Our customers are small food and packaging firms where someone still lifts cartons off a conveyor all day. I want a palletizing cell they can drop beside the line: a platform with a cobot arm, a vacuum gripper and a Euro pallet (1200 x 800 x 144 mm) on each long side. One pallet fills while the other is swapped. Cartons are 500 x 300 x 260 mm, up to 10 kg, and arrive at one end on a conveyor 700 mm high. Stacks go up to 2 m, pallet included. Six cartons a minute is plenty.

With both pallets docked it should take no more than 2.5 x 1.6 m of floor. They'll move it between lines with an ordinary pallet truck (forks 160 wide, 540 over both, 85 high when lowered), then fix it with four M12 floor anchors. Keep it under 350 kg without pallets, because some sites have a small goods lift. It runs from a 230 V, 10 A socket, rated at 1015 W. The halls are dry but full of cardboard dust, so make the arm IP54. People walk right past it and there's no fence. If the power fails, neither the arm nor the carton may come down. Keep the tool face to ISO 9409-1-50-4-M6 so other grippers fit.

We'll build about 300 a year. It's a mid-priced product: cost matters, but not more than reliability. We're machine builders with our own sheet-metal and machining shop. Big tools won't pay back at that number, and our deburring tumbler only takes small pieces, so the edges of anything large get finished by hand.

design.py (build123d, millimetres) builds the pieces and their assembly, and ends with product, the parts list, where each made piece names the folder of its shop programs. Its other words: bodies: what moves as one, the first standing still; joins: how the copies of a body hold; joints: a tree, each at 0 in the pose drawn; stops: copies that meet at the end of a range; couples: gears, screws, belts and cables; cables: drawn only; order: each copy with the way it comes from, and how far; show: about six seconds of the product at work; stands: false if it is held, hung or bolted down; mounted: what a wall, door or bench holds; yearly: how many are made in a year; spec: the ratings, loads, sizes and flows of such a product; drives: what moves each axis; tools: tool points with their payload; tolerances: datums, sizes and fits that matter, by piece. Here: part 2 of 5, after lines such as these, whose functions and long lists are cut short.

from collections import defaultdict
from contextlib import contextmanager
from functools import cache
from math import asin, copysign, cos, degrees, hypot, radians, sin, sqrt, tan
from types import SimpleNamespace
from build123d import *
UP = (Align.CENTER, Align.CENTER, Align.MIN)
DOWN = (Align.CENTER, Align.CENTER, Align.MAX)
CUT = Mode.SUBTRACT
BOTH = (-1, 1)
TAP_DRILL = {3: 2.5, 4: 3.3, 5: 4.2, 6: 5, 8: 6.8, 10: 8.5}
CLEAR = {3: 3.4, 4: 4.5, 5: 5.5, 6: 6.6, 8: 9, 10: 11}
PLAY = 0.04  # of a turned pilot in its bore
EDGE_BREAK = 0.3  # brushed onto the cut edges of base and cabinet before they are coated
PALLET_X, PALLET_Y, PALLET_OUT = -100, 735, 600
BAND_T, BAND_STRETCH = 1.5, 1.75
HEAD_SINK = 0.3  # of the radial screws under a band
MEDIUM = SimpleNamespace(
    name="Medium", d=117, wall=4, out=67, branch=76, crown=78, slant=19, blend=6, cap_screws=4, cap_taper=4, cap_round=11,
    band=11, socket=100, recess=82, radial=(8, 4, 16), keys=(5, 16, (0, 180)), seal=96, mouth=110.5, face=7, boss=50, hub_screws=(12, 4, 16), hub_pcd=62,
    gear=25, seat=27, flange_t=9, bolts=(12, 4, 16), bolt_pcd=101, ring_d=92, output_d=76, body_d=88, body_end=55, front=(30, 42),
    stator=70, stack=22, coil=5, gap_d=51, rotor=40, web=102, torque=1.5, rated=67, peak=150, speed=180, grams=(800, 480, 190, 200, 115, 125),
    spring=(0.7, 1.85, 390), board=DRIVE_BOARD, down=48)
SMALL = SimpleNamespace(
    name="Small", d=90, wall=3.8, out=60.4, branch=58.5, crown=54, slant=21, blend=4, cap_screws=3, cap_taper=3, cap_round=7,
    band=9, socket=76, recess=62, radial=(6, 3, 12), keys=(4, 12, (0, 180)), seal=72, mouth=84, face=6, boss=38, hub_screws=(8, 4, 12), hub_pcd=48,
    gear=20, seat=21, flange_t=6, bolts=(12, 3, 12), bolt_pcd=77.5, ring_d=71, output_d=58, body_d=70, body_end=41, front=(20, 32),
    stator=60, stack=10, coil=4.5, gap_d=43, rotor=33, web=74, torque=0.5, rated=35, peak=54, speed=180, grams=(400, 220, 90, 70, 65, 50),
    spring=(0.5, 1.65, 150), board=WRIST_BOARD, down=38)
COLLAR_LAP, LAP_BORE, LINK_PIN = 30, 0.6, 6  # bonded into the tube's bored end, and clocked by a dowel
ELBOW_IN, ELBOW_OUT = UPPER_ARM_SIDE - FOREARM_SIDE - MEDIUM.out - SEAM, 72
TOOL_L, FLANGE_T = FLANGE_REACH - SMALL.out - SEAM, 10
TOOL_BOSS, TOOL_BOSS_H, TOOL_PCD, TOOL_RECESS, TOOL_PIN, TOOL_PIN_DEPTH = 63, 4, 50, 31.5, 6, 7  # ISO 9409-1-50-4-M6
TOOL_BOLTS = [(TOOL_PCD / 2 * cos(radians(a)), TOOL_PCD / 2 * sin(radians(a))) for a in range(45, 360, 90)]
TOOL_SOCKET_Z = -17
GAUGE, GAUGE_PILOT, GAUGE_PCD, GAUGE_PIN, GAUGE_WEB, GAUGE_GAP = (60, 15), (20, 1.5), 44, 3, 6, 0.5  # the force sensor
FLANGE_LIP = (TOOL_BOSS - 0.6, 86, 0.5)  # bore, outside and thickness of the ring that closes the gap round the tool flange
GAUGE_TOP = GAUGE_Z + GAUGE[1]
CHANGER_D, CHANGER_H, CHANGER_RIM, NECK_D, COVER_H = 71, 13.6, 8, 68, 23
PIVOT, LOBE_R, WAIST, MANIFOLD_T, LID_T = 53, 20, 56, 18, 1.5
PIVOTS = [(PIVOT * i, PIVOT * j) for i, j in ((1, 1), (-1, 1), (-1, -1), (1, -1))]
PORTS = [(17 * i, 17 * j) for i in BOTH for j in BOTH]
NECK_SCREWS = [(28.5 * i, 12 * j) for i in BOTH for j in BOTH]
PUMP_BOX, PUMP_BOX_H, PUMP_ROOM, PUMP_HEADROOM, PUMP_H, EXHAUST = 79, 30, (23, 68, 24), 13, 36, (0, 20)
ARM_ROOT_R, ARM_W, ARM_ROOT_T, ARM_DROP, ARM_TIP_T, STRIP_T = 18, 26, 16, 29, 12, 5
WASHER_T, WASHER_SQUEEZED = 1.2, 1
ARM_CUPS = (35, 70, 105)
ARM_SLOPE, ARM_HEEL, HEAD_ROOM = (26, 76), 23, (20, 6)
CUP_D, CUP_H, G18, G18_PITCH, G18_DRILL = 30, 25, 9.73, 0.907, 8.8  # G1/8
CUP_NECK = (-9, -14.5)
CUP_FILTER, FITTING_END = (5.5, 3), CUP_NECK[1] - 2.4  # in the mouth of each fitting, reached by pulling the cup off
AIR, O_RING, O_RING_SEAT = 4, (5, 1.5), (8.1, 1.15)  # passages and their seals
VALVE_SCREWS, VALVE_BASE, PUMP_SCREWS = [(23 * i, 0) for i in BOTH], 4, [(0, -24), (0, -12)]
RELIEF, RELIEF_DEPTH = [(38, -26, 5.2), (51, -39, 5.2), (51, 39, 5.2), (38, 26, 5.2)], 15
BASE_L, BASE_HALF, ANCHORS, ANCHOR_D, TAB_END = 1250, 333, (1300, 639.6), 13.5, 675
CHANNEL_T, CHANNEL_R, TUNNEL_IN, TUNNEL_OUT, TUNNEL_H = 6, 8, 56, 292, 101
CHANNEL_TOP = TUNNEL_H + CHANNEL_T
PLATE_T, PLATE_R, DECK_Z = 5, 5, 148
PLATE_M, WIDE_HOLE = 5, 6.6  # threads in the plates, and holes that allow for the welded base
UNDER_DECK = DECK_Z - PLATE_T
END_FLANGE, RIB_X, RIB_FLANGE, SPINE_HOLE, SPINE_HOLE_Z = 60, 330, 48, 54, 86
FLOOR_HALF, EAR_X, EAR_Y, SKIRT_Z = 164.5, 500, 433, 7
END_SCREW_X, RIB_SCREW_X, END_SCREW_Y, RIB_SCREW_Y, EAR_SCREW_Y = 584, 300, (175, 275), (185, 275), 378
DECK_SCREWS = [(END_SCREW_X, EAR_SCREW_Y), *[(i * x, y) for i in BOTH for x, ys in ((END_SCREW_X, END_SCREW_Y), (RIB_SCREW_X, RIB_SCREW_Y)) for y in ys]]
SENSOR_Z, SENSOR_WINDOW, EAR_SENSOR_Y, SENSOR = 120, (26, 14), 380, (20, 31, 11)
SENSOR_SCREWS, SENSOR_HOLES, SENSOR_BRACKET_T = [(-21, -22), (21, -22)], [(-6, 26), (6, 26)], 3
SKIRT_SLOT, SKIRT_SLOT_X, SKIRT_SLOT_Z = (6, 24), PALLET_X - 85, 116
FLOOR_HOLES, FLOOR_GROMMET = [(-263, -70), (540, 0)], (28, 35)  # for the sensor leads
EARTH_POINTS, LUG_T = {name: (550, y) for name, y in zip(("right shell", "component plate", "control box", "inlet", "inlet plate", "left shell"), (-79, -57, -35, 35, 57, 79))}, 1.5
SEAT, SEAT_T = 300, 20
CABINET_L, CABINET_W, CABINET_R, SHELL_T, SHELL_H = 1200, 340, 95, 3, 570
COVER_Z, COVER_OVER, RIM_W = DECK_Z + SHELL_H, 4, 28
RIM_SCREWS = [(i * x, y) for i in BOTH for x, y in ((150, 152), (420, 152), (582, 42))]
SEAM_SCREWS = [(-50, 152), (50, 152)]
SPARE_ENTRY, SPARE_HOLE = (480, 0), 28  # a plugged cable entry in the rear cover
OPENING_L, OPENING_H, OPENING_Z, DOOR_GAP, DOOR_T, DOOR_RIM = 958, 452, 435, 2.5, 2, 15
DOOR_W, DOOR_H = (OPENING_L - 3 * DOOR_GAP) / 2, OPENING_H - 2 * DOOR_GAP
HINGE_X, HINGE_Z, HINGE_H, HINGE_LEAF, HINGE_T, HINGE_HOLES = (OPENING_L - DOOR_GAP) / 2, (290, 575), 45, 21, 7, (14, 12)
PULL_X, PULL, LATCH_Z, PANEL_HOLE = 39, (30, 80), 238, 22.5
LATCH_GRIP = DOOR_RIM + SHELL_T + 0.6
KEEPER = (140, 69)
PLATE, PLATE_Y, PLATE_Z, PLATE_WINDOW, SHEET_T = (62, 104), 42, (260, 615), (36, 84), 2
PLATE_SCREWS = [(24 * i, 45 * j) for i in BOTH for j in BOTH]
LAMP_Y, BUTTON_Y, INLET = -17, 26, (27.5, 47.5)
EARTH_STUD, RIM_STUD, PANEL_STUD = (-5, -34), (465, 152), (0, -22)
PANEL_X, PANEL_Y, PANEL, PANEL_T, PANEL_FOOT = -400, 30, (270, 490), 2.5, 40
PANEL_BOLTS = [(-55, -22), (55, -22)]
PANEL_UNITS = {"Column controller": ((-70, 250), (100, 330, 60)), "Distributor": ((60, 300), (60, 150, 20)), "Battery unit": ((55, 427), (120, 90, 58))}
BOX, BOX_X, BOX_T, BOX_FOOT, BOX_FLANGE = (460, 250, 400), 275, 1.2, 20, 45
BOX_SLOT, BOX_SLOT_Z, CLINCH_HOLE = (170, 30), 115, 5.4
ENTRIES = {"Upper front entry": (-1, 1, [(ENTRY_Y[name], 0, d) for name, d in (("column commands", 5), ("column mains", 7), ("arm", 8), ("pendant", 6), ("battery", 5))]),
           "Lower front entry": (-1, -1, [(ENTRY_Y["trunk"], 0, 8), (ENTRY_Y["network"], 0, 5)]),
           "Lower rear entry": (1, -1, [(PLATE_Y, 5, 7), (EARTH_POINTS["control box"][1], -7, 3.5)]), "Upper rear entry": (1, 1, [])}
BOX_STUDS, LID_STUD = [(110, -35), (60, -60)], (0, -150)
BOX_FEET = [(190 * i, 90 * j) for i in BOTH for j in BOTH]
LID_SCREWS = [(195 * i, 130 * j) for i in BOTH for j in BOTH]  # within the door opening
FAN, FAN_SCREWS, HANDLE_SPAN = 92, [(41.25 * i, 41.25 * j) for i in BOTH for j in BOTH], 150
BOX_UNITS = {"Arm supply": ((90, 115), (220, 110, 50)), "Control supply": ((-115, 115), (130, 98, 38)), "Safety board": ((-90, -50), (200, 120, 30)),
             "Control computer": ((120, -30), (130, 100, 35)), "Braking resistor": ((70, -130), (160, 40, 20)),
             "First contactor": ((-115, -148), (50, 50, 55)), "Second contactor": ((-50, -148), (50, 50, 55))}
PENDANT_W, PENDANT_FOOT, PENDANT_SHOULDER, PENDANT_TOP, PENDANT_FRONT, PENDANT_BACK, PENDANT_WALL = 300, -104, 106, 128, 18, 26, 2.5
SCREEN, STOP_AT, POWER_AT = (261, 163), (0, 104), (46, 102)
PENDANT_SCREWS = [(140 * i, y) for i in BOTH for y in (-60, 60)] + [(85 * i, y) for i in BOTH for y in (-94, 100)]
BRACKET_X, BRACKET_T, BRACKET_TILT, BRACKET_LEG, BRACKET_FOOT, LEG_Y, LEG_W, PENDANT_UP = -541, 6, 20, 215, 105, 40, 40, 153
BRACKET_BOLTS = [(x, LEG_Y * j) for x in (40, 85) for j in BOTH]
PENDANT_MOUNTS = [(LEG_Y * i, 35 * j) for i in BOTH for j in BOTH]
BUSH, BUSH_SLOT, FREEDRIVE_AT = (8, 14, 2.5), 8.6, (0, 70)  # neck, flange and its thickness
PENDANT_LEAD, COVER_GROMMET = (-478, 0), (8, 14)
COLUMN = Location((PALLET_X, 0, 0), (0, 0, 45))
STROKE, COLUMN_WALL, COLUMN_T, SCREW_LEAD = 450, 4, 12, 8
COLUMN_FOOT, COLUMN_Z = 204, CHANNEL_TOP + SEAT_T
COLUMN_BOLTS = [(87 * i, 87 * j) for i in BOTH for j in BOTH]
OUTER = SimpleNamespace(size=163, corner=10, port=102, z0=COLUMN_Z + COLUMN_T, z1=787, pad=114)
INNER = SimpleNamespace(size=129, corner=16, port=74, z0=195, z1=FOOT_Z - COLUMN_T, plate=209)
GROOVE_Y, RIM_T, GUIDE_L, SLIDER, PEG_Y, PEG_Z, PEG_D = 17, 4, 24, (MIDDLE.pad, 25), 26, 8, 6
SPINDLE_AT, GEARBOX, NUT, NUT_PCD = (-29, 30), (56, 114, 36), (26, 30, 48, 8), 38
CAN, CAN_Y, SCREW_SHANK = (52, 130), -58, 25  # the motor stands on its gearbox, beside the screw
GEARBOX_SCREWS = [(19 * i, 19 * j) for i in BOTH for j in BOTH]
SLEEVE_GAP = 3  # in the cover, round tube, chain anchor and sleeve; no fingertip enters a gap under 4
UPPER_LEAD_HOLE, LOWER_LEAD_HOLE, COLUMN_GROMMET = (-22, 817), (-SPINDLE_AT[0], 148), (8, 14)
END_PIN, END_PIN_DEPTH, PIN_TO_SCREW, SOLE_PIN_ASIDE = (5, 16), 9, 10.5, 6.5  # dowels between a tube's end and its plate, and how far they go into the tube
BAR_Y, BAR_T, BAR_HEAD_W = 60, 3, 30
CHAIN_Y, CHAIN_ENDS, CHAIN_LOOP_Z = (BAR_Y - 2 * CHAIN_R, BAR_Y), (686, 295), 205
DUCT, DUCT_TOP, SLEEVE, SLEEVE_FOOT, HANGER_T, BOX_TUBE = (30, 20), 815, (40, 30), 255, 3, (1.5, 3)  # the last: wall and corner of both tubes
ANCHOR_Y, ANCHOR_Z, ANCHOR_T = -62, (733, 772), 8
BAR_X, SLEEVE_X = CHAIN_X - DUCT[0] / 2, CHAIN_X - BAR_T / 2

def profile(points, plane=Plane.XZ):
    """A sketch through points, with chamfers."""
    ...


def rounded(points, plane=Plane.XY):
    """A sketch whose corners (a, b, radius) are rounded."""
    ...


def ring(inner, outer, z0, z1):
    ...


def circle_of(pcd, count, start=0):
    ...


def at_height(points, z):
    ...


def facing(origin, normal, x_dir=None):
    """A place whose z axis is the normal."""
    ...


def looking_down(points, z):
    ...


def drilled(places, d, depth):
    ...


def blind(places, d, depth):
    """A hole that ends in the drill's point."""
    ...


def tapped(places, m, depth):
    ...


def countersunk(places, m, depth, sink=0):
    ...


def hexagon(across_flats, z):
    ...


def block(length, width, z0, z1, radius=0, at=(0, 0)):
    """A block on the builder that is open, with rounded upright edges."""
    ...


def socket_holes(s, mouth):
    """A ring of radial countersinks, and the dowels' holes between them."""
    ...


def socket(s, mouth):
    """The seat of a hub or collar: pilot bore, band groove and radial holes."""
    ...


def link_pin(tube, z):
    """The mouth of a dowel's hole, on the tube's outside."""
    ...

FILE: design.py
def link_bore(tube, length):
    r, seat, depth = tube[0] / 2 - tube[1], (tube[0] + LAP_BORE) / 2 - tube[1], COLLAR_LAP + 1
    return [(seat, length, 0.5), (seat, length - depth), (r, length - depth), (r, depth), (seat, depth), (seat, 0, 0.5)]


def link_pins(tube, length):
    return [link_pin(tube, z) for z in (COLLAR_LAP / 2, length - COLLAR_LAP / 2)]


def make_link_tube(tube, length):
    with BuildPart() as link:
        revolve(profile([(tube[0] / 2, 0), (tube[0] / 2, length), *link_bore(tube, length)]), Axis.Z)
        drilled(link_pins(tube, length), LINK_PIN, tube[1] + 1)
    return link.part


ELBOW_MOUTHS = (facing((0, 0, ELBOW_IN), (0, 0, 1), (1, 0, 0)), facing((ELBOW_OUT, 0, 0), (1, 0, 0), (0, 0, 1)))
ELBOW_BEND = MEDIUM.d / 2


def elbow_bend(d, past=0):
    """A quarter bend between the two mouths."""
    with BuildPart() as bend:
        with BuildLine(Plane.XZ) as path:
            FilletPolyline((0, ELBOW_IN + past), (0, 0), (ELBOW_OUT + past, 0), radius=ELBOW_BEND)
        with BuildSketch(Plane(origin=(0, 0, ELBOW_IN + past), x_dir=(-1, 0, 0), z_dir=(0, 0, 1))):  # the seam runs along the bend's back, away from its tight throat
            Circle(d / 2)
        sweep(path=path.line)
    return bend.part


def elbow_room(past=0):
    s = MEDIUM
    with BuildPart() as room:
        add(elbow_bend(s.d - 2 * s.wall - 2))
        with Locations(*ELBOW_MOUTHS):
            Cylinder(s.d / 2 - 2, s.band + 4, align=DOWN, mode=CUT)
        add(elbow_bend(s.socket - 6, past))
    return room.part


def make_elbow():
    with BuildPart() as elbow:
        add(elbow_bend(MEDIUM.d - 1))
        add(elbow_room(), mode=CUT)
        for mouth in ELBOW_MOUTHS:
            socket(MEDIUM, mouth)
    return elbow.part


GAUGE_SCREWS, GAUGE_PIN_AT = circle_of(GAUGE_PCD, 4, 22.5), (GAUGE_PCD / 2, 0)
TOOL_SOCKET = facing((0, SMALL.d / 2 - 1, TOOL_SOCKET_Z), (0, 1, 0), (1, 0, 0))


def sensor_housing_profile():
    s, low, room, pilot, web = SMALL, TOOL_BOSS_H - TOOL_L, TOOL_BOSS / 2 + GAUGE_GAP, (GAUGE_PILOT[0] + PLAY) / 2, GAUGE_TOP + GAUGE_WEB
    return [(pilot, GAUGE_TOP, 0.3), (room, GAUGE_TOP), (room, low, 0.5), (s.d / 2, low, 1.5), (s.d / 2, -s.band), (s.d / 2 - BAND_T, -s.band), (s.d / 2 - BAND_T, 0),
            (s.socket / 2, 0, 0.5), (s.socket / 2, -s.band), (s.socket / 2 - 3, -s.band), (s.socket / 2 - 3, web), (pilot, web)]


def make_sensor_housing():
    """The force sensor hangs under its web, and the tool flange under the sensor, clear of the skirt."""
    with BuildPart() as housing:
        revolve(profile(sensor_housing_profile()), Axis.Z)
        drilled(at_height(GAUGE_SCREWS, GAUGE_TOP + GAUGE_WEB), CLEAR[4], GAUGE_WEB)
        drilled([(*GAUGE_PIN_AT, GAUGE_TOP + GAUGE_WEB)], GAUGE_PIN + 0.1, GAUGE_WEB)
        socket_holes(SMALL, Location())
        drilled([TOOL_SOCKET * Pos(0, 0, 1)], 13, 1)
        drilled([TOOL_SOCKET], 8, 10)
    return housing.part


def tool_flange_profile():
    pilot, floor = (GAUGE_PILOT[0] + PLAY) / 2, FLANGE_T - GAUGE_PILOT[1] - 0.3
    return [(0, 6), (TOOL_RECESS / 2, 6), (TOOL_RECESS / 2, 0, 0.5), (TOOL_BOSS / 2, 0, 0.5), (TOOL_BOSS / 2, FLANGE_T, 0.5), (pilot, FLANGE_T, 0.3), (pilot, floor), (0, floor)]


def on_tool_face(points):
    return [facing((x, y, 0), (0, 0, -1)) for x, y in points]


def make_tool_flange():
    with BuildPart() as flange:
        revolve(profile(tool_flange_profile()), Axis.Z)
        drilled(on_tool_face(TOOL_BOLTS), 6, FLANGE_T)
        blind(on_tool_face([(0, TOOL_PCD / 2)]), TOOL_PIN, TOOL_PIN_DEPTH)
        countersunk(on_tool_face(GAUGE_SCREWS), 4, FLANGE_T, HEAD_SINK)
        blind([(*GAUGE_PIN_AT, FLANGE_T)], GAUGE_PIN + 0.1, 4)
    return flange.part


def make_flange_lip():
    """Glued by its outer half; the inner half gives with the flange. Its bore is drawn as cut."""
    bore, d, t = FLANGE_LIP
    with BuildPart() as lip:
        revolve(ring(bore, d, 0, t), Axis.Z)
    return lip.part


def make_force_sensor():
    (d, h), (pilot, rise) = GAUGE, GAUGE_PILOT
    with BuildPart() as sensor:
        revolve(profile([(0, -rise), (pilot / 2, -rise, 0.3), (pilot / 2, 0), (d / 2, 0, 0.5), (d / 2, h, 0.5), (pilot / 2, h), (pilot / 2, h + rise, 0.3), (0, h + rise)]), Axis.Z)
        with Locations((*GAUGE_PIN_AT, h / 2)):
            Cylinder(GAUGE_PIN / 2, h + 6)
        drilled(at_height(GAUGE_SCREWS, h) + on_tool_face(GAUGE_SCREWS), 4, 7.2)
    return sensor.part


def make_tool_socket():
    with BuildPart() as plug:
        revolve(profile([(0, -10), (4, -10), (4, 0), (6, 0), (6, 3), (4.5, 3), (4.5, 8), (0, 8)]), Axis.Z)
    return plug.part


# ---------------------------------------------------------------- gripper

def lobed(inset=0, z=0):
    """Four round lobes with hollow flanks between them."""
    hollow = (PIVOT ** 2 + (WAIST - PIVOT) ** 2 - LOBE_R ** 2) / (2 * (LOBE_R - WAIST + PIVOT))
    centre, pivot = Vector(WAIST + hollow, 0), Vector(PIVOT, PIVOT)
    touch = pivot + (centre - pivot).normalized() * (LOBE_R - inset)
    with BuildSketch(Plane.XY.offset(z)) as plan:
        with BuildLine():
            for angle in range(0, 360, 90):
                a, b, c, d, e = (p.rotate(Axis.Z, angle) for p in (Vector(touch.X, -touch.Y), Vector(WAIST - inset, 0), touch, pivot + pivot.normalized() * (LOBE_R - inset), Vector(touch.Y, touch.X)))
                ThreePointArc(a, b, c)
                ThreePointArc(c, d, e)
        make_face()
    return plan.sketch


def make_manifold():
    with BuildPart() as plate:
        extrude(lobed(), -MANIFOLD_T)
        with BuildSketch():  # air grooves from the valves to the pivots
            with PolarLocations((PIVOT + PORTS[-1][0]) / sqrt(2), 4, 45):
                SlotCenterToCenter((PIVOT - PORTS[-1][0]) * sqrt(2), 6.5)
        extrude(amount=-AIR, mode=CUT)
        with BuildSketch():
            with PolarLocations(0, 4):
                add(rounded(RELIEF))
        extrude(amount=-RELIEF_DEPTH, mode=CUT)
        window(Pos(0, 0, -MANIFOLD_T) * Rot(180, 0, 0), PUMP_ROOM[:2], 5.5, PUMP_HEADROOM)  # the pump reaches up into it
        tapped(VALVE_SCREWS, 3, 8)
        drilled(PIVOTS, 10, MANIFOLD_T)
        drilled(PORTS, AIR, MANIFOLD_T)
        drilled(NECK_SCREWS, CLEAR[4], MANIFOLD_T)
        drilled([(0, 0)], 12, MANIFOLD_T)
    return plate.part


def make_manifold_lid():
    with BuildPart() as lid:
        extrude(lobed(3), LID_T)
        for places, d in ((PORTS, AIR), (NECK_SCREWS, CLEAR[4]), (VALVE_SCREWS, CLEAR[3]), ([(0, 0)], 12)):
            drilled(at_height(places, LID_T), d, LID_T)
    return lid.part


def cover_shape(inset):
    with BuildPart() as shape:
        extrude(lobed(inset), 11 - inset, taper=3)
        fillet(shape.faces().sort_by(Axis.Z)[-1].edges(), 7 - inset)
        with BuildSketch(Plane.XZ):
            with BuildLine():
                Polyline((37 - inset / 2, COVER_H - inset), (0, COVER_H - inset), (0, 6 - inset), (52 - inset, 6 - inset), (52 - inset, 9.5 - inset))
                RadiusArc((52 - inset, 9.5 - inset), (37 - inset / 2, COVER_H - inset), 30)
            make_face()
        revolve(axis=Axis.Z)
    return shape.part


def make_gripper_cover():
    with BuildPart() as cover:
        add(cover_shape(0))
        add(cover_shape(2.2), mode=CUT)
        Cylinder(NECK_D / 2 + 0.3, COVER_H, align=UP, mode=CUT)
    return cover.part


def make_pump_housing():
    with BuildPart() as box:
        block(PUMP_BOX, PUMP_BOX, -PUMP_BOX_H, 0, 14)
        with BuildSketch():
            RectangleRounded(*PUMP_ROOM[:2], 5.5)
        extrude(amount=-PUMP_ROOM[2], mode=CUT)
        drilled(PORTS, AIR, PUMP_BOX_H)
        drilled(PORTS, *O_RING_SEAT)
        countersunk([facing((x, y, -PUMP_BOX_H), (0, 0, -1)) for x, y in PUMP_SCREWS], 3, PUMP_BOX_H - PUMP_ROOM[2])
        drilled(NECK_SCREWS, CLEAR[4], PUMP_BOX_H)
        drilled([EXHAUST], 3, PUMP_BOX_H)  # exhaust
        for places, d, depth in ((PORTS, G18, 5.5), (PORTS, G18_DRILL, 7.5), (NECK_SCREWS, 8, 5)):
            drilled([facing((x, y, -PUMP_BOX_H), (0, 0, -1)) for x, y in places], d, depth)
    return box.part


ARM_SOLE = STRIP_T - ARM_DROP
ARM_GROOVE = (ARM_HEEL + 5, ARM_CUPS[-1], 7, 4)  # from, to, width, depth
ARM_PORT = facing((-ARM_ROOT_R, 0, -5.8), (-1, 0, 0))  # drilled through the pivot and plugged


def make_gripper_arm():
    tip, top = ARM_CUPS[-1] + ARM_W, ARM_TIP_T - ARM_DROP
    with BuildPart() as arm:
        with BuildSketch() as plan:
            Circle(ARM_ROOT_R)
            with Locations((ARM_CUPS[-1] / 2, 0)):
                SlotCenterToCenter(ARM_CUPS[-1], ARM_W)
            fillet([v for v in plan.vertices() if 0 < v.X < ARM_ROOT_R and abs(v.Y) > 1], 12)
        extrude(amount=ARM_SOLE)
        extrude(rounded([(-tip, 0), (ARM_SLOPE[0], 0, 25), (ARM_SLOPE[1], top, 25), (tip, top), (tip, ARM_SOLE), (ARM_HEEL, ARM_SOLE), (ARM_HEEL, -ARM_ROOT_T), (-tip, -ARM_ROOT_T)], Plane.XZ),
                ARM_W, both=True, mode=Mode.INTERSECT)
        with BuildSketch(Plane.XY.offset(ARM_SOLE)):
            with Locations((sum(ARM_GROOVE[:2]) / 2, 0)):
                SlotCenterToCenter(ARM_GROOVE[1] - ARM_GROOVE[0], ARM_GROOVE[2])
        extrude(amount=ARM_GROOVE[3], mode=CUT)
        drilled([(0, 0)], 10.1, ARM_ROOT_T)
        drilled([facing((0, 0, -ARM_ROOT_T), (0, 0, -1))], *HEAD_ROOM)
        blind([ARM_PORT], TAP_DRILL[5], ARM_ROOT_R + ARM_GROOVE[0] + 1)
        drilled([ARM_PORT], 5, 7)
        blind([facing((ARM_GROOVE[0], 0, ARM_SOLE), (0, 0, -1))], AIR, ARM_PORT.position.Z - ARM_SOLE)
    return arm.part


def make_cup_strip():
    with BuildPart() as strip:
        extrude(rounded([(ARM_HEEL, -ARM_W / 2, 2), (ARM_CUPS[-1], -ARM_W / 2), (ARM_CUPS[-1], ARM_W / 2), (ARM_HEEL, ARM_W / 2, 2)]), STRIP_T, dir=(0, 0, 1))
        with Locations((ARM_CUPS[-1], 0)):
            Cylinder(ARM_W / 2, STRIP_T, align=UP)
        drilled([(x, 0, STRIP_T) for x in ARM_CUPS], G18, STRIP_T)
    return strip.part


def make_pivot_screw():
    with BuildPart() as screw:
        revolve(profile([(0, -1), (2.5, -1), (2.5, -25), (5, -25, 0.6), (5, -10), (4, -9), (4, -3), (5, -2), (5, 0), (8.5, 0), (8.5, 4.5, 0.5), (0, 4.5)]), Axis.Z)
        extrude(hexagon(6, 4.5), -3.5, mode=CUT)
        drilled([facing((6, 0, -6), (1, 0, 0))], 3, 12)
    return screw.part


def make_washer(bore, d):
    with BuildPart() as washer:
        revolve(ring(bore, d, 0, WASHER_T), Axis.Z)
    return washer.part


def make_o_ring(bore, cord):
    with BuildPart() as seal:
        Torus((bore + cord) / 2, cord / 2)
    return seal.part


def make_cup_fitting():
    """The cup's neck lies between a collar and a barb."""
    with BuildPart() as fitting:
        revolve(profile([(2, 4.5), (G18 / 2, 4.5, 0.5), (G18 / 2, -5), (5.5, -5), (5.5, CUP_NECK[0]), (4.15, CUP_NECK[0]), (4.15, CUP_NECK[1]), (5.5, CUP_NECK[1]), (5.5, CUP_NECK[1] - 0.4),
                         (3.5, FITTING_END), (2, FITTING_END)]), Axis.Z)
        extrude(hexagon(13, 0), -6)
        Hole(2)
        drilled(looking_down([(0, 0)], FITTING_END), *CUP_FILTER)
    return fitting.part


def make_cup_filter():
    d, h = CUP_FILTER
    with BuildPart() as screen:
        revolve(profile([(0, 0), (d / 2, 0), (d / 2, h, 0.2), (2.1, h), (2.1, 0.3), (0, 0.3)]), Axis.Z)
        with GridLocations(0.9, 0.9, 3, 3):
            Box(0.7, 0.7, 1, mode=CUT)
    return screen.part


def make_cup():
    r = CUP_D / 2
    with BuildPart() as cup:
        revolve(profile([(4, CUP_NECK[0]), (9, CUP_NECK[0], 1), (9, -13), (r - 1, -16), (r - 1, -17.5), (10, -20.5), (r, 1.2 - CUP_H), (r, -CUP_H), (r - 1.5, -CUP_H), (7.5, -20.5), (11, -16.8),
                         (7, CUP_NECK[1]), (4, CUP_NECK[1])]), Axis.Z)
    return cup.part


def make_changer_head():
    with BuildPart() as head:
        revolve(profile([(0, 3), (TOOL_RECESS / 2 - 0.05, 3, 0.5), (TOOL_RECESS / 2 - 0.05, 0), (CHANGER_D / 2, 0, 1), (CHANGER_D / 2, -CHANGER_H), (0, -CHANGER_H)]), Axis.Z)
        block(8, 18, 3 - CHANGER_H, -3, 2, at=(1 - CHANGER_D / 2, 0))  # release button
        drilled(TOOL_BOLTS, CLEAR[6], CHANGER_H)
        drilled([facing((x, y, -CHANGER_H), (0, 0, -1)) for x, y in TOOL_BOLTS], 11, CHANGER_H - 5)
        drilled([(0, TOOL_PCD / 2)], TOOL_PIN, 7)
    return head.part


def make_changer_neck():
    top = COVER_H + CHANGER_RIM
    with BuildPart() as neck:
        revolve(profile([(27.5, LID_T), (NECK_D / 2, LID_T), (NECK_D / 2, COVER_H), (CHANGER_D / 2, COVER_H), (CHANGER_D / 2, top, 0.5), (0, top), (0, top - 5), (27.5, top - 5)]), Axis.Z)
        drilled([facing((x, y, LID_T), (0, 0, -1)) for x, y in NECK_SCREWS], 4, 10)
    return neck.part

def make_valve_block():
    with BuildPart() as valves:
        Cylinder(27.3, VALVE_BASE, align=UP)
        for side in BOTH:
            block(13, 34, VALVE_BASE, 19, 1, at=(12 * side, 0))
        block(8, 12, VALVE_BASE, 9, 1, at=(0, 16))
        drilled(at_height(PORTS, 3), AIR, 3)
        drilled(at_height(VALVE_SCREWS, VALVE_BASE), CLEAR[3], VALVE_BASE)
    return valves.part


def make_pump():  # a block, with a round body on one side of it
    with BuildPart() as pump:
        block(PUMP_ROOM[0] - 1.5, PUMP_H, 0, PUMP_H, 5, at=(0, -15))
        with Locations(facing((0, 3, PUMP_H / 2), (0, 1, 0))):
            Cylinder(10.5, 28, align=UP)
        drilled([facing((x, y, 0), (0, 0, -1)) for x, y in PUMP_SCREWS], 3, 8)
    return pump.part


# ---------------------------------------------------------------- base

def strip(points, t, r, plane):
    """The section of bent sheet along a centre line; r is the inside radius."""
    ways = [(Vector(b) - Vector(a)).normalized() for a, b in zip(points, points[1:])]
    sides = []
    for side in BOTH:
        normals = [Vector(-w.Y, w.X) * side for w in ways]
        line = [tuple(Vector(points[0]) + normals[0] * t / 2)[:2]]
        for p, a, b, way in zip(points[1:], normals, normals[1:], ways[1:]):
            line.append((*tuple(Vector(p) + (a + b) * (t / 2 / (1 + a.dot(b))))[:2], r if a.dot(way) > 0 else r + t))
        sides.append([*line, tuple(Vector(points[-1]) + normals[-1] * t / 2)[:2]])
    return rounded(sides[0] + sides[1][::-1], plane)


def window(place, size, radius, depth):
    """A rounded opening, sunk from the place along its -z."""
    with BuildSketch(Plane(place)) as shape:
        RectangleRounded(*size, radius)
    extrude(shape.sketch, -depth, mode=CUT)


def break_edges(sheet, t, size):
    """Chamfers the edges between the two skins of a sheet and its cut faces, which are only t wide. Round holes stay as they are."""
    skins = {e for face in sheet.faces() if 2 * face.area > t * sum(e.length for e in face.edges()) for e in face.edges()}
    cuts = {e for face in sheet.faces() if 2 * face.area < t * sum(e.length for e in face.edges()) for e in face.edges()}
    if size:
        chamfer([e for e in sheet.edges() if e in skins and e in cuts and not e.is_closed], size)


def make_fork_channel(edge=EDGE_BREAK):
    t, tab = CHANNEL_T, 2 * BASE_HALF - ANCHORS[1]
    inner, outer, top = TUNNEL_IN - t / 2, TUNNEL_OUT + t / 2, TUNNEL_H + t / 2
    with BuildPart() as channel:
        extrude(strip([(0, t / 2), (inner, t / 2), (inner, top), (outer, top), (outer, t / 2), (BASE_HALF, t / 2)], t, CHANNEL_R, Plane.YZ), BASE_L / 2 - PLATE_T, both=True)
        block(2 * TAB_END, tab, 0, t, 10, at=(0, ANCHORS[1] / 2))
        drilled([(ANCHORS[0] / 2 * i, ANCHORS[1] / 2, t) for i in BOTH], ANCHOR_D, t)
        drilled([(525, 0, t)], 48, t)  # cable outlet in the spine
        break_edges(channel, t, edge)
    return channel.part


def make_end_plate(rear, edge=EDGE_BREAK):
    t, top, flange = PLATE_T, UNDER_DECK, (EAR_Y if rear else BASE_HALF) - 11
    half = [(TUNNEL_IN, 0, 10), (TUNNEL_IN, TUNNEL_H, 3), (TUNNEL_OUT, TUNNEL_H, 3), (TUNNEL_OUT, SKIRT_Z), (BASE_HALF - 5.5, SKIRT_Z)]
    half += [(BASE_HALF - 5.5, CHANNEL_TOP, 5), (flange, CHANNEL_TOP, 5)] if rear else [(BASE_HALF - 5.5, top - 14), (flange, top - 14)]
    half += [(flange, top)]
    with BuildPart() as end:
        extrude(strip([(-t / 2, 0), (-t / 2, top - t / 2), (-END_FLANGE, top - t / 2)], t, PLATE_R, Plane.XZ), flange + 10, both=True)
        extrude(rounded(half + [(-p[0], *p[1:]) for p in half[::-1]], Plane.YZ), END_FLANGE + 1, both=True, mode=Mode.INTERSECT)
        drilled([facing((0, 0, SPINE_HOLE_Z), (1, 0, 0))], SPINE_HOLE, t)
        drilled([(END_SCREW_X - BASE_L / 2, y * j, top) for j in BOTH for y in END_SCREW_Y + (EAR_SCREW_Y,) * rear], PLATE_M, t)
        drilled([(x - BASE_L / 2, y, top) for x, y in both_sides(RIM_SCREWS[-1:])], 10, t)  # room for the tips of the shell's screws
        break_edges(end, t, edge)
    return end.part


def make_cross_rib():
    t = PLATE_T
    with BuildPart() as rib:
        extrude(strip([(-t / 2, CHANNEL_TOP), (-t / 2, UNDER_DECK - t / 2), (-RIB_FLANGE, UNDER_DECK - t / 2)], t, PLATE_R, Plane.XZ), BASE_HALF - 11, both=True)
        drilled([(RIB_SCREW_X - RIB_X, y * j, UNDER_DECK) for j in BOTH for y in RIB_SCREW_Y], PLATE_M, t)
    return rib.part


def make_column_seat():
    with BuildPart() as seat:
        block(SEAT, SEAT, 0, SEAT_T, 20)
        drilled([Rot(0, 0, 45) * Pos(x, y, SEAT_T) for x, y in COLUMN_BOLTS], 10, SEAT_T)
    return seat.part


def both_sides(points):
    return [(x, y * j) for j in BOTH for x, y in points]


def make_floor(edge=EDGE_BREAK):
    with BuildPart() as floor:
        block(BASE_L, 2 * FLOOR_HALF, -PLATE_T, 0)
        window(COLUMN, (COLUMN_FOOT + 4, COLUMN_FOOT + 4), 17, PLATE_T)
        drilled(FLOOR_HOLES, FLOOR_GROMMET[1], PLATE_T)
        drilled(both_sides(RIM_SCREWS) + [(BOX_X + x, y) for x, y in BOX_FEET] + [(PANEL_X + x, PANEL_Y + y) for x, y in PANEL_BOLTS] + [*EARTH_POINTS.values()], PLATE_M, PLATE_T)
        break_edges(floor, PLATE_T, edge)
    return floor.part


def make_earth_lug():
    with BuildPart() as lug:
        Cylinder(5.5, LUG_T, align=UP)
        block(14, 5, 0, LUG_T, at=(10, 0))
        block(9, 5, 0, 4, 0.5, at=(13.5, 0))
        Hole(CLEAR[PLATE_M] / 2)
    return lug.part


def sensor_places(side):
    """On the inside of skirt and ear wall; y points inward."""
    return [Location((PALLET_X, side * (BASE_HALF - PLATE_T), SENSOR_Z), (0, 0, 90 + 90 * side)), Location((EAR_X + PLATE_T, side * EAR_SENSOR_Y, SENSOR_Z), (0, 0, -90))]


def sensor_screws(place):
    return [place * facing((x, -PLATE_T, z), (0, -1, 0)) for x, z in SENSOR_SCREWS]


def make_deck(side, edge=EDGE_BREAK):
    t, r, end, mid = PLATE_T, PLATE_R, BASE_L / 2, DECK_Z - PLATE_T / 2
    fold, ear_fold = BASE_HALF - t - r, EAR_Y - t - r
    with BuildPart() as deck:
        extrude(strip([(FLOOR_HALF + 0.5, mid), (BASE_HALF - t / 2, mid), (BASE_HALF - t / 2, SKIRT_Z)], t, r, Plane.YZ.offset(-end)), end + EAR_X - 8, dir=(1, 0, 0))
        with Locations((EAR_X, BASE_HALF, 0)):  # the ear's wall is folded out of this corner
            Box(184, 20, 44, align=UP, mode=CUT)
        extrude(profile([(EAR_X - 8, FLOOR_HALF + 0.5), (end, FLOOR_HALF + 0.5), (end, ear_fold), (EAR_X + 16, ear_fold), (EAR_X + 16, ear_fold - 4), (EAR_X, ear_fold - 4),
                         (EAR_X, fold - 4), (EAR_X - 8, fold - 4)], Plane.XY.offset(DECK_Z)), t, dir=(0, 0, -1))
        extrude(strip([(ear_fold - 5, mid), (EAR_Y - t / 2, mid), (EAR_Y - t / 2, SKIRT_Z)], t, r, Plane.YZ.offset(EAR_X + 16)), end - EAR_X - 16, dir=(1, 0, 0))
        extrude(strip([(end, EAR_Y - t / 2), (EAR_X + t / 2, EAR_Y - t / 2), (EAR_X + t / 2, BASE_HALF + 7)], t, r, Plane.XY.offset(SKIRT_Z)), UNDER_DECK - 9 - SKIRT_Z, dir=(0, 0, 1))
        drilled(at_height(DECK_SCREWS, DECK_Z), WIDE_HOLE, t)
        window(facing((SKIRT_SLOT_X, BASE_HALF, SKIRT_SLOT_Z), (0, 1, 0), (1, 0, 0)), SKIRT_SLOT, 2, t)
        for place in sensor_places(1):
            window(place * Rot(-90, 0, 0), SENSOR_WINDOW, 2, t)
            countersunk(sensor_screws(place), 3, t)
        break_edges(deck, t, edge)
        if side < 0:
            mirror(about=Plane.XZ, mode=Mode.REPLACE)
    return deck.part


def make_sensor_bracket():
    t, shelf = SENSOR_BRACKET_T, -(SENSOR[2] + SENSOR_BRACKET_T) / 2
    with BuildPart() as bracket:
        extrude(strip([(t / 2, -30), (t / 2, shelf), (36, shelf)], t, t, Plane.YZ), 29, both=True)
        drilled([facing((x, t, z), (0, 1, 0)) for x, z in SENSOR_SCREWS], 3, t)
        drilled(at_height(SENSOR_HOLES, shelf + t / 2), 3, t)
    return bracket.part


def make_sensor():
    with BuildPart() as sensor:
        block(*SENSOR[:2], -SENSOR[2] / 2, SENSOR[2] / 2, 1.5, at=(0, SENSOR[1] / 2 + 1))
        drilled(at_height(SENSOR_HOLES, SENSOR[2] / 2), CLEAR[3], SENSOR[2])
        drilled([facing((4.5 * i, 1, 0), (0, -1, 0)) for i in BOTH], 7, 0.5)  # lenses
    return sensor.part


def make_hole_plug(hole):
    r = hole / 2
    with BuildPart() as plug:
        revolve(profile([(0, 3), (r + 3, 3, 1.5), (r + 3, 0), (r, 0), (r, -PLATE_T), (r + 0.4, -PLATE_T), (r - 0.5, -12), (r - 1.5, -12), (r - 1.5, 1), (0, 1)]), Axis.Z)
        with PolarLocations(r, 12):  # slits between the barbed fingers
            Box(6, 2, 12, align=DOWN, mode=CUT)
    return plug.part


# ---------------------------------------------------------------- cabinet

def plate_place(end, side, z):
    """An interface plate on the front (-1) or rear (1) face."""
    return facing((end * CABINET_L / 2, side * PLATE_Y, z), (end, 0, 0), (0, end, 0))


def hinge_holes(x, y):
    return [facing((x, y, z + HINGE_HOLES[1] * j), (0, 1, 0)) for z in HINGE_Z for j in BOTH]


def make_half_shell(edge=EDGE_BREAK):
    x, y = (CABINET_L - SHELL_T) / 2, (CABINET_W - SHELL_T) / 2
    with BuildPart() as shell:
        extrude(strip([(-x, 0.5), (-x, y), (x, y), (x, 0.5)], SHELL_T, CABINET_R - SHELL_T, Plane.XY.offset(DECK_Z)), SHELL_H, dir=(0, 0, 1))
        window(facing((0, CABINET_W / 2, OPENING_Z), (0, 1, 0), (1, 0, 0)), (OPENING_L, OPENING_H), 2, SHELL_T)
        for end in BOTH:
            drilled(hinge_holes(end * (HINGE_X + HINGE_HOLES[0]), CABINET_W / 2), CLEAR[5], SHELL_T)
            for z in PLATE_Z:
                window(plate_place(end, 1, z), PLATE_WINDOW, 5, SHELL_T)
                drilled([plate_place(end, 1, z) * Pos(*p) for p in PLATE_SCREWS], 3, SHELL_T)
        break_edges(shell, SHELL_T, edge)
    return shell.part


RIM_STUDS = [(RIM_STUD[0] * i, RIM_STUD[1]) for i in BOTH]  # the one at the rear takes the earth stud


def make_shell_rim(top):
    x, y = (CABINET_L - RIM_W) / 2 - SHELL_T, (CABINET_W - RIM_W) / 2 - SHELL_T
    with BuildPart() as rim:
        extrude(strip([(-x, 0.5), (-x, y), (x, y), (x, 0.5)], RIM_W, CABINET_R - SHELL_T - RIM_W, Plane.XY), PLATE_T, dir=(0, 0, 1))
        drilled(at_height(RIM_SCREWS + SEAM_SCREWS * top, PLATE_T), PLATE_M if top else WIDE_HOLE, PLATE_T)
        if not top:
            drilled(at_height(RIM_STUDS, PLATE_T), PLATE_M, PLATE_T)
    return rim.part


def make_keeper():
    """The doors shut against it and the latches hook behind it"""
    with BuildPart() as keeper:
        extrude(rounded([(-KEEPER[0] / 2, 0), (KEEPER[0] / 2, 0), (KEEPER[0] / 2, KEEPER[1], 6), (-KEEPER[0] / 2, KEEPER[1], 6)]), SHELL_T)
    return keeper.part


def cover_screws(front):
    return [p for p in both_sides(RIM_SCREWS + SEAM_SCREWS) if (p[0] < PALLET_X) == front]


def make_top_cover(front, edge=EDGE_BREAK):
    h, y0, y1 = OUTER.size / 2 + SLEEVE_GAP, ANCHOR_Y - 9 - SLEEVE_GAP, CHAIN_Y[0] + 14 + SLEEVE_GAP
    with BuildPart() as cover:
        block(CABINET_L + 2 * COVER_OVER, CABINET_W + 2 * COVER_OVER, -PLATE_T, 0, CABINET_R + COVER_OVER)
        # Close round the tube, but square at the corner that the front cover slides past
        extrude(COLUMN * profile([(h, h), *octagon(2 * h, OUTER.corner + 2)[2:]], Plane.XY), PLATE_T, dir=(0, 0, -1), mode=CUT)
        window(COLUMN * Pos(-h, (y0 + y1) / 2), (2 * ANCHOR_T, y1 - y0), 2, PLATE_T)  # chain anchor
        window(COLUMN * Pos(SLEEVE_X + 6.5, BAR_Y), (SLEEVE[0] + 2 * SLEEVE_GAP + 13, SLEEVE[1] + 2 * SLEEVE_GAP), 5, PLATE_T)  # runs on into the opening
        split(bisect_by=Plane.YZ.offset(PALLET_X + (-0.25 if front else 0.25)), keep=Keep.BOTTOM if front else Keep.TOP)
        countersunk(cover_screws(front), PLATE_M, PLATE_T)
        if front:
            drilled([(BRACKET_X + x, y) for x, y in BRACKET_BOLTS], PLATE_M, PLATE_T)
            drilled([PENDANT_LEAD], COVER_GROMMET[1], PLATE_T)
        else:
            drilled([SPARE_ENTRY], SPARE_HOLE, PLATE_T)
        break_edges(cover, PLATE_T, edge)
    return cover.part


def make_door(hand):
    """Its hinges are at the end of x that hand names."""
    t, fold, mid, face = DOOR_T, 2 * DOOR_T + 1, hand * (DOOR_GAP + DOOR_W) / 2, CABINET_W / 2
    x, z, y = (DOOR_W - t) / 2, (DOOR_H - t) / 2, face - t / 2
    with BuildPart() as door:
        extrude(strip([(mid - x, face - DOOR_RIM), (mid - x, y), (mid + x, y), (mid + x, face - DOOR_RIM)], t, t, Plane.XY.offset(OPENING_Z)), DOOR_H / 2 - fold, both=True)
        extrude(strip([(face - DOOR_RIM, OPENING_Z - z), (y, OPENING_Z - z), (y, OPENING_Z + z), (face - DOOR_RIM, OPENING_Z + z)], t, t, Plane.YZ.offset(mid)), DOOR_W / 2 - fold, both=True)
        window(facing((hand * PULL_X, face, OPENING_Z), (0, 1, 0), (1, 0, 0)), PULL, 2, t)
        drilled([facing((hand * PULL_X, face, LATCH_Z), (0, 1, 0))], PANEL_HOLE, t)
        drilled(hinge_holes(hand * (HINGE_X - HINGE_HOLES[0]), face), CLEAR[5], t)
    return door.part


def make_hinge_leaf(door):
    """z is the pin; the shell's leaf lies toward +x, the door's toward -x, and its back on y = -HINGE_T."""
    way, knuckle = -1 if door else 1, HINGE_H / 6
    with BuildPart() as leaf:
        block(HINGE_LEAF - 1.25, HINGE_T, -HINGE_H / 2, HINGE_H / 2, 1.5, at=(way * (HINGE_LEAF + 1.25) / 2, -HINGE_T / 2))
        Cylinder(6.3, HINGE_H, mode=CUT)
        for z0, z1 in [(-knuckle, knuckle)] if door else [(-HINGE_H / 2, -knuckle - 0.1), (knuckle + 0.1, HINGE_H / 2)]:
            revolve(ring(0, 12, z0, z1), Axis.Z)
            block(6, 5, z0, z1, at=(way * 5, -2.5))
        Cylinder(2.55 if door else 2.5, HINGE_H, mode=CUT if door else Mode.ADD)
        drilled([facing((way * HINGE_HOLES[0], -HINGE_T, HINGE_HOLES[1] * j), (0, -1, 0)) for j in BOTH], 5, HINGE_T - 0.5)
    return leaf.part


def barbs(half_length, width):
    """Two catches on a bought part that snaps into 2 mm sheet."""
    for j in BOTH:
        extrude(profile([(j * (half_length - 0.5), -SHEET_T), (j * (half_length + 0.5), -SHEET_T), (j * (half_length - 0.5), -12)], Plane.YZ), width / 2, both=True)


def make_pull():
    with BuildPart() as pull:
        block(PULL[0] + 8, PULL[1] + 10, 0, 2, 3)
        block(PULL[0] - 0.3, PULL[1] - 0.3, -18, 0, 2)
        barbs(PULL[1] / 2, 14)
        window(Pos(0, 0, 2), (PULL[0] - 3, PULL[1] - 3), 1, 18.5)
    return pull.part


def make_latch_housing():
    with BuildPart() as housing:
        revolve(profile([(6.05, 5), (11, 5), (11, -DOOR_T), (14, -DOOR_T), (14, -5), (10, -5), (10, 0.1 - LATCH_GRIP), (6.05, 0.1 - LATCH_GRIP)]), Axis.Z)
    return housing.part


def make_latch_cam():
    with BuildPart() as cam:
        revolve(profile([(0, 6.5), (9, 6.5, 0.7), (9, 5.1), (6, 5.1), (6, -LATCH_GRIP), (0, -LATCH_GRIP)]), Axis.Z)
        block(18, 41, -LATCH_GRIP - 3, -LATCH_GRIP, 5, at=(0, -11.5))
        window(Pos(0, 0, 6.5), (2, 12), 0.5, 2)
    return cam.part


def make_panel_nut(d, height, thread=22):
    with BuildPart() as nut:
        revolve(profile([(thread / 2, 0), (d / 2, 0), (d / 2, height, 1), (thread / 2, height)]), Axis.Z)
    return nut.part


def make_interface_plate(kind):
    with BuildPart() as plate:
        block(*PLATE, 0, SHEET_T, 5)
        drilled(at_height(PLATE_SCREWS, SHEET_T), CLEAR[3], SHEET_T)
        for y in {"lamp": (LAMP_Y, BUTTON_Y), "socket": (0,)}.get(kind, ()):
            drilled([(0, y, SHEET_T)], PANEL_HOLE, SHEET_T)
        if kind == "inlet":
            window(Pos(0, 0, SHEET_T), INLET, 2, SHEET_T)
            drilled([(*EARTH_STUD, SHEET_T)], PLATE_M, SHEET_T)
    return plate.part


def make_panel_device(head, depth):
    """A button, socket or coupling for a 22.5 hole; head is its outline above the panel."""
    with BuildPart() as device:
        revolve(profile([(0, -depth), (9, -depth), (9, -12), (11, -12), (11, 0), *head]), Axis.Z)
    return device.part


def make_dome_lamp():
    with BuildPart() as lamp:
        add(make_panel_device([(24, 0), (24, 12), (0, 12)], 26))
        with BuildSketch(Plane.XZ) as dome:
            with Locations((0, 12)):
                Circle(25)
                Rectangle(25, 25, align=Align.MIN, mode=Mode.INTERSECT)
        revolve(dome.sketch, Axis.Z)
    return lamp.part


def make_mains_inlet():
    with BuildPart() as inlet:
        block(31, 51.5, 0, 3, 3)
        block(INLET[0] - 0.4, INLET[1] - 0.4, -28, 0, 2)
        barbs(INLET[1] / 2, 10)
        window(Pos(0, -13.5, 3), (24, 16), 3, 16)  # IEC 60320 C14
        block(22, 8, 3, 3.8, 1, at=(0, 0.3))  # fuse drawer
        block(20, 13, 3, 6, 1, at=(0, 14))  # switch
    return inlet.part


def unit_screws(size):
    return [(size[0] * 0.35 * i, size[1] * 0.35 * i) for i in BOTH]


def make_component_plate():
    t, (w, h) = PANEL_T, PANEL
    with BuildPart() as plate:
        extrude(strip([(-PANEL_FOOT, t / 2), (t / 2, t / 2), (t / 2, h)], t, t, Plane.YZ), w / 2, both=True)
        drilled(at_height(PANEL_BOLTS, t), WIDE_HOLE, t)
        drilled([(*PANEL_STUD, t)], PLATE_M, t)
        with BuildSketch(Plane.XZ):  # slots for cable ties
            with Locations((0, h / 2 + 10)):
                with GridLocations(w - 30, 90, 2, 5):
                    SlotOverall(50, 6, rotation=90)
                with GridLocations(70, h - 60, 3, 2):
                    SlotOverall(55, 6)
        extrude(amount=-t, mode=CUT)
        drilled([facing((x + a, t, z + b), (0, 1, 0)) for (x, z), size in PANEL_UNITS.values() for a, b in unit_screws(size)], CLEAR[4], t)
    return plate.part


def make_unit(size, ribs=0):
    """A cased unit with two threads in its back."""
    with BuildPart() as unit:
        block(*size[:2], 0, size[2], 4)
        if ribs:
            with Locations((0, 0, size[2])):
                with GridLocations(size[0] / (ribs + 2), 1, ribs, 1):
                    Box(size[0] / (ribs + 2) / 2, size[1] * 0.6, 5, mode=CUT)
        drilled([facing((x, y, 0), (0, 0, -1)) for x, y in unit_screws(size)], 4, 8)
    return unit.part


M12_PORTS = [(14 * i, 55 - 27 * k) for k in range(4) for i in BOTH]


def make_distributor():
    size = PANEL_UNITS["Distributor"][1]
    with BuildPart() as box:
        add(make_unit(size))
        with Locations(*at_height(M12_PORTS, size[2])):  # with the plugs of the eight leads
            Cylinder(7.5, 30, align=UP)
    return box.part


def make_box_case():
    t, y, z = BOX_T, (BOX[1] - BOX_T) / 2, (BOX[2] - BOX_T) / 2
    with BuildPart() as case:
        extrude(strip([(-BOX[1] / 2, -z), (y, -z), (y, z), (-BOX[1] / 2, z)], t, 1.5, Plane.YZ), BOX[0] / 2, both=True)
        drilled(at_height(BOX_FEET, t - BOX[2] / 2), CLEAR[PLATE_M], t)
        drilled(at_height(BOX_STUDS, t - BOX[2] / 2), PLATE_M, t)
        drilled([(HANDLE_SPAN / 2 * i, 0, BOX[2] / 2) for i in BOTH], CLEAR[6], t)
        drilled([facing((x + a, BOX[1] / 2, z + b), (0, 1, 0)) for (x, z), size in BOX_UNITS.values() for a, b in unit_screws(size)], CLEAR[4], t)
    return case.part


def make_box_end():
    t, x, y, h = SHEET_T, (BOX[0] - SHEET_T) / 2, BOX[1] / 2, BOX[2] / 2 - BOX_T
    with BuildPart() as end:
        extrude(strip([(BOX[0] / 2 - BOX_FLANGE, t / 2 - y), (x, t / 2 - y), (x, y - BOX_T)], t, t, Plane.XY), h, both=True)
        fillet(end.faces().sort_by(Axis.Y)[-1].edges().filter_by(Axis.X), 2)
        drilled([facing((a, -y, b), (0, -1, 0)) for a, b in LID_SCREWS if a > 0], CLINCH_HOLE, t)
        outside = facing((BOX[0] / 2, 0, 0), (1, 0, 0), (0, 1, 0))
        drilled([outside * Pos(*p) for p in FAN_SCREWS], CLEAR[4], t)
        with BuildSketch(Plane(outside)):
            with GridLocations(1, 9, 1, 8):  # vents
                SlotOverall(66, 5)
            with GridLocations(1, 2 * BOX_SLOT_Z, 1, 2):  # cable entries
                SlotOverall(*BOX_SLOT)
        extrude(amount=-t, mode=CUT)
    return end.part


def make_clinch_nut():
    with BuildPart() as nut:
        revolve(profile([(2, -0.9), (CLINCH_HOLE / 2, -0.9), (CLINCH_HOLE / 2, 0), (3.95, 0), (3.95, 2), (2, 2)]), Axis.Z)
    return nut.part


def make_cable_entry(name):
    end, _, cables = ENTRIES[name]
    with BuildPart() as entry:
        for over_size, z0, z1 in ((4, 0, 1.5), (0, -SHEET_T, 0), (1, -SHEET_T - 1.5, -SHEET_T)):
            with BuildSketch(Plane.XY.offset(z0)):
                SlotOverall(BOX_SLOT[0] + over_size, BOX_SLOT[1] + over_size)
            extrude(amount=z1 - z0)
        for y, z, d in cables:
            drilled([(end * y, z, 1.5)], d, SHEET_T + 3)
    return entry.part


def make_box_lid():
    with BuildPart() as lid:
        block(BOX[0], BOX[2], 0, BOX_T, 3)
        drilled(at_height(LID_SCREWS, BOX_T), CLEAR[4], BOX_T)
        drilled([(*LID_STUD, BOX_T)], PLATE_M, BOX_T)
    return lid.part


def make_fan(depth):
    with BuildPart() as fan:
        block(FAN, FAN, 0, depth, 5)
        revolve(ring(36, FAN - 4, 3, depth), Axis.Z, mode=CUT)
        with PolarLocations(30, 8):
            Cylinder(10, 3, align=UP, mode=CUT)
        drilled(at_height(FAN_SCREWS, depth), 4, depth)
    return fan.part


def make_handle():
    x = HANDLE_SPAN / 2
    with BuildPart() as handle:
        extrude(strip([(-x, 0), (-x, 38), (x, 38), (x, 0)], 14, 8, Plane.XZ), 11, both=True)
        drilled([facing((x * i, 0, 0), (0, 0, -1)) for i in BOTH], 6, 13)
    return handle.part


def make_box_foot():
    with BuildPart() as foot:
        extrude(hexagon(19, 0), BOX_FOOT)
        Cylinder(PLATE_M / 2, PLATE_T, align=DOWN)
        drilled([(0, 0, BOX_FOOT)], PLATE_M, 13)
    return foot.part


def make_grommet(bore, hole, wall):
    r = hole / 2
    with BuildPart() as grommet:
        revolve(profile([(bore / 2, 1.5), (r + 2, 1.5, 0.7), (r + 2, 0), (r, 0), (r, -wall), (r + 0.5, -wall), (r - 0.5, -wall - 2), (bore / 2, -wall - 2)]), Axis.Z)
    return grommet.part


# ---------------------------------------------------------------- teach pendant

LEG = facing((0, 0, BRACKET_T / 2), (-cos(radians(BRACKET_TILT)), 0, sin(radians(BRACKET_TILT))), (0, -1, 0)) * Pos(0, PENDANT_UP, BRACKET_T / 2)


def make_pendant_bracket():
    """The pendant's four bushes drop into the slots of its two legs."""
    t, lean, top, seat = BRACKET_T, radians(BRACKET_TILT), BRACKET_LEG - PENDANT_UP, PENDANT_MOUNTS[0][1] + (BUSH_SLOT - BUSH[0]) / 2
    with BuildPart() as bracket:
        extrude(strip([(BRACKET_FOOT, t / 2), (0, t / 2), (BRACKET_LEG * sin(lean), t / 2 + BRACKET_LEG * cos(lean))], t, t, Plane.XZ), LEG_Y + LEG_W / 2, both=True)
        window(LEG * Pos(0, -50, 10), (2 * LEG_Y - LEG_W, 260), 5, 10 + t)
        Box(36, 2 * LEG_Y - LEG_W, 40, mode=CUT)
        window(Pos(BRACKET_FOOT, 0, t), (2 * BRACKET_FOOT - 100, 2 * LEG_Y - LEG_W), 5, t)
        drilled(at_height(BRACKET_BOLTS, t), WIDE_HOLE, t)
        with BuildSketch(Plane(LEG)) as slots:
            with Locations(*[(LEG_Y * i, top) for i in BOTH]):
                SlotCenterToCenter(2 * (top - seat), BUSH_SLOT, rotation=90)
                RegularPolygon(BUSH_SLOT, 4)  # lead-in
        extrude(slots.sketch, -t, mode=CUT)
    return bracket.part


def make_pendant_bush():
    neck = BRACKET_T + 0.5
    with BuildPart() as bush:
        revolve(profile([(1.6, 0), (BUSH[0] / 2, 0), (BUSH[0] / 2, neck), (BUSH[1] / 2, neck, 0.5), (BUSH[1] / 2, neck + BUSH[2], 0.5), (1.6, neck + BUSH[2])]), Axis.Z)
    return bush.part


def pendant_body(height, inset=0):
    """A half shell's outside, or its room; z = 0 is the seam."""
    x, foot, shoulder, top = PENDANT_W / 2 - inset, PENDANT_FOOT + inset, PENDANT_SHOULDER - inset, PENDANT_TOP - inset
    half = [(x, foot, 16 - inset), (x, shoulder, 22 - inset), (72, top, 90 - inset)]
    with BuildPart() as body:
        extrude(rounded(half + [(-a, b, r) for a, b, r in half[::-1]]), height - inset, taper=2)
        fillet(body.faces().sort_by(Axis.Z)[-1].edges(), (6 if height == PENDANT_FRONT else 14) - inset)
    return body.part


def pendant_posts(places, z0, z1, d):
    with BuildPart() as posts:
        with Locations(*at_height(places, z0)):
            Cone(d / 2, d / 2 + (z1 - z0) * 0.015, z1 - z0, align=UP)
    return posts.part


def pilot_holes(places, depth):
    with Locations(*places):
        Cone(1.2 - depth * 0.01, 1.2, depth, align=DOWN, mode=CUT)


SCREEN_BACK = 5.5  # above the seam
SCREEN_POSTS = [(115 * i, 70 * j) for i in BOTH for j in BOTH]


def make_pendant_front():
    h, w = PENDANT_FRONT, PENDANT_WALL
    with BuildPart() as front:
        add(pendant_body(h))
        add(pendant_body(h, w), mode=CUT)
        add(pendant_posts(PENDANT_SCREWS, 0, h - w + 0.5, 6))
        pilot_holes([facing((x, y, 0), (0, 0, -1)) for x, y in PENDANT_SCREWS], h - w - 1)
        window(Pos(0, 0, h), SCREEN, 1, w)
        drilled([(*STOP_AT, h)], PANEL_HOLE, w)
        drilled([(*POWER_AT, h)], 12.3, w)
    return front.part


PENDANT_GLAND = (0, -45)


def make_pendant_back():
    h, w = PENDANT_BACK, PENDANT_WALL
    with BuildPart() as back:
        add(pendant_body(h))
        add(pendant_body(h, w), mode=CUT)
        add(pendant_posts(PENDANT_SCREWS, 0, h - w + 0.5, 10))
        add(pendant_posts(PENDANT_MOUNTS, h - 12.5, h - w + 0.5, 6))
        add(pendant_body(h), mode=Mode.INTERSECT)
        add(pendant_posts(SCREEN_POSTS, -SCREEN_BACK, h - w + 0.5, 3.5))
        add(pendant_posts(PENDANT_SCREWS, w, h + 1, 6.2), mode=CUT)
        drilled(at_height(PENDANT_SCREWS, w), CLEAR[3], w)
        pilot_holes(at_height(PENDANT_MOUNTS, h), 11)
        drilled(at_height([PENDANT_GLAND, FREEDRIVE_AT], h), 12.3, w)
    return back.part


def make_gland():
    with BuildPart() as gland:
        revolve(profile([(0, -8), (6, -8), (6, 7), (7.5, 7), (7.5, 21, 2), (0, 21)]), Axis.Z)
        for z, h in ((0, 5), (7, 7)):
            extrude(hexagon(15.2, z), h)
        Hole(3.1)
    return gland.part


def make_touch_screen():
    with BuildPart() as screen:
        block(SCREEN[0] + 10, SCREEN[1] + 10, SCREEN_BACK, PENDANT_FRONT - PENDANT_WALL, 2)
        block(SCREEN[0] - 0.4, SCREEN[1] - 0.4, SCREEN_BACK, PENDANT_FRONT - 0.5, 1)
        block(150, 40, SCREEN_BACK - 8, SCREEN_BACK, 2, at=(0, 0))  # its driver board
    return screen.part


def make_stop_button():
    with BuildPart() as button:
        revolve(rounded([(0, -26), (9, -26), (9, -12), (11, -12), (11, 0), (14, 0), (14, 4), (9, 4), (9, 16), (16, 16), (16, 29, 7), (0, 29)], Plane.XZ), Axis.Z)
    return button.part


def make_power_button():
    with BuildPart() as button:
        revolve(profile([(0, -14), (6, -14), (6, 0), (8, 0), (8, 1.5, 0.7), (0, 1.5)]), Axis.Z)
    return button.part


# ---------------------------------------------------------------- lifting column

def octagon(size, corner):
    h = size / 2
    return [(h, h - corner), (h - corner, h), (corner - h, h), (-h, h - corner), (-h, corner - h), (corner - h, -h), (h - corner, -h), (h, corner - h)]


def tube_outline(tube):
    """With two hair grooves down each face."""
    h = tube.size / 2
    face = [(h, tube.corner - h), *[p for y in (-GROOVE_Y, GROOVE_Y) for p in ((h, y - 0.8), (h - 1, y - 0.8), (h - 1, y + 0.8), (h, y + 0.8))], (h, h - tube.corner)]
    return [p for turn in (lambda x, y: (x, y), lambda x, y: (-y, x), lambda x, y: (-x, -y), lambda x, y: (y, -x)) for p in (turn(*q) for q in face)]


def tube_bore(tube, play=0):
    size = tube.size - 2 * COLUMN_WALL - play
    return octagon(size, size - (tube.port - 6 - play / 2) * sqrt(2))


def tube_ports(tube):
    return circle_of(2 * tube.port, 4, 45)


def in_corners(r, aside):
    return [tuple(Vector(r, aside).rotate(Axis.Z, a))[:2] for a in range(45, 360, 90)]


# Eight screws grip the adapter plate with 620 N m and four the foot with 430, against the base brake's 409.
# Two dowels in each key them besides; their holes are reamed through the plate into the tube once the screws are tight
HEAD_SCREWS, HEAD_PINS = [p for j in BOTH for p in in_corners(INNER.port - 1, PIN_TO_SCREW * j)], tube_ports(INNER)[::2]

SOLE_SCREWS, SOLE_PINS = in_corners(OUTER.port, SOLE_PIN_ASIDE - PIN_TO_SCREW), in_corners(OUTER.port - 1, SOLE_PIN_ASIDE)[::2]
TUBE_PIN_DEPTH = END_PIN_DEPTH + 1


def on_faces(size, y, z):
    return [Rot(0, 0, a) * facing((size / 2, y, z), (1, 0, 0), (0, 1, 0)) for a in range(0, 360, 90)]


def anchor_screws(x):
    return [facing((-x, ANCHOR_Y, z), (-1, 0, 0)) for z in ANCHOR_Z]


LOWER_LEAD_ENTRY, UPPER_LEAD_ENTRY = on_faces(OUTER.size, *LOWER_LEAD_HOLE)[1], on_faces(INNER.size, *UPPER_LEAD_HOLE)[1]


def make_column_tube(tube):
    with BuildPart() as part:
        extrude(profile(tube_outline(tube), Plane.XY.offset(tube.z0)), tube.z1 - tube.z0, dir=(0, 0, 1))
        extrude(profile(tube_bore(tube), Plane.XY.offset(tube.z0)), tube.z1 - tube.z0, dir=(0, 0, 1), mode=CUT)
        if tube is not INNER:
            tapped(at_height(tube_ports(tube), tube.z1), 5, 12)
        if tube is OUTER:
            tapped(looking_down(SOLE_SCREWS, tube.z0), 6, 15)
            blind(looking_down(SOLE_PINS, tube.z0), END_PIN[0], TUBE_PIN_DEPTH)
            tapped(anchor_screws(tube.size / 2), 4, 6)
            drilled([LOWER_LEAD_ENTRY], COLUMN_GROMMET[1], COLUMN_WALL)
        else:
            countersunk(on_faces(tube.size, 0, tube.plate + COLUMN_T / 2), 4, COLUMN_WALL)
            drilled([p for j in BOTH for p in on_faces(tube.size, PEG_Y * j, tube.z0 + PEG_Z)], PEG_D, COLUMN_WALL)
        if tube is INNER:
            tapped(at_height(HEAD_SCREWS, tube.z1), 6, 15)
            blind(at_height(HEAD_PINS, tube.z1), END_PIN[0], TUBE_PIN_DEPTH)
            drilled([UPPER_LEAD_ENTRY], COLUMN_GROMMET[1], COLUMN_WALL)
    return part.part


def about_spindle(points, sign=1):
    return [(sign * SPINDLE_AT[0] + x, sign * SPINDLE_AT[1] + y) for x, y in points]


NUT_SCREWS = circle_of(NUT_PCD, 4, 45)
CANS = [(i * SPINDLE_AT[0], i * (SPINDLE_AT[1] + CAN_Y)) for i in BOTH]  # the upper motor, then the lower


def make_column_foot():
    with BuildPart() as plate:
        block(COLUMN_FOOT, COLUMN_FOOT, -COLUMN_T, 0, 15)
        drilled(COLUMN_BOLTS, CLEAR[10], COLUMN_T)
        drilled(SOLE_PINS, END_PIN[0], COLUMN_T)
        for places, m in ((SOLE_SCREWS, 6), (about_spindle(GEARBOX_SCREWS), 5)):
            countersunk([facing((x, y, -COLUMN_T), (0, 0, -1)) for x, y in places], m, COLUMN_T)
    return plate.part
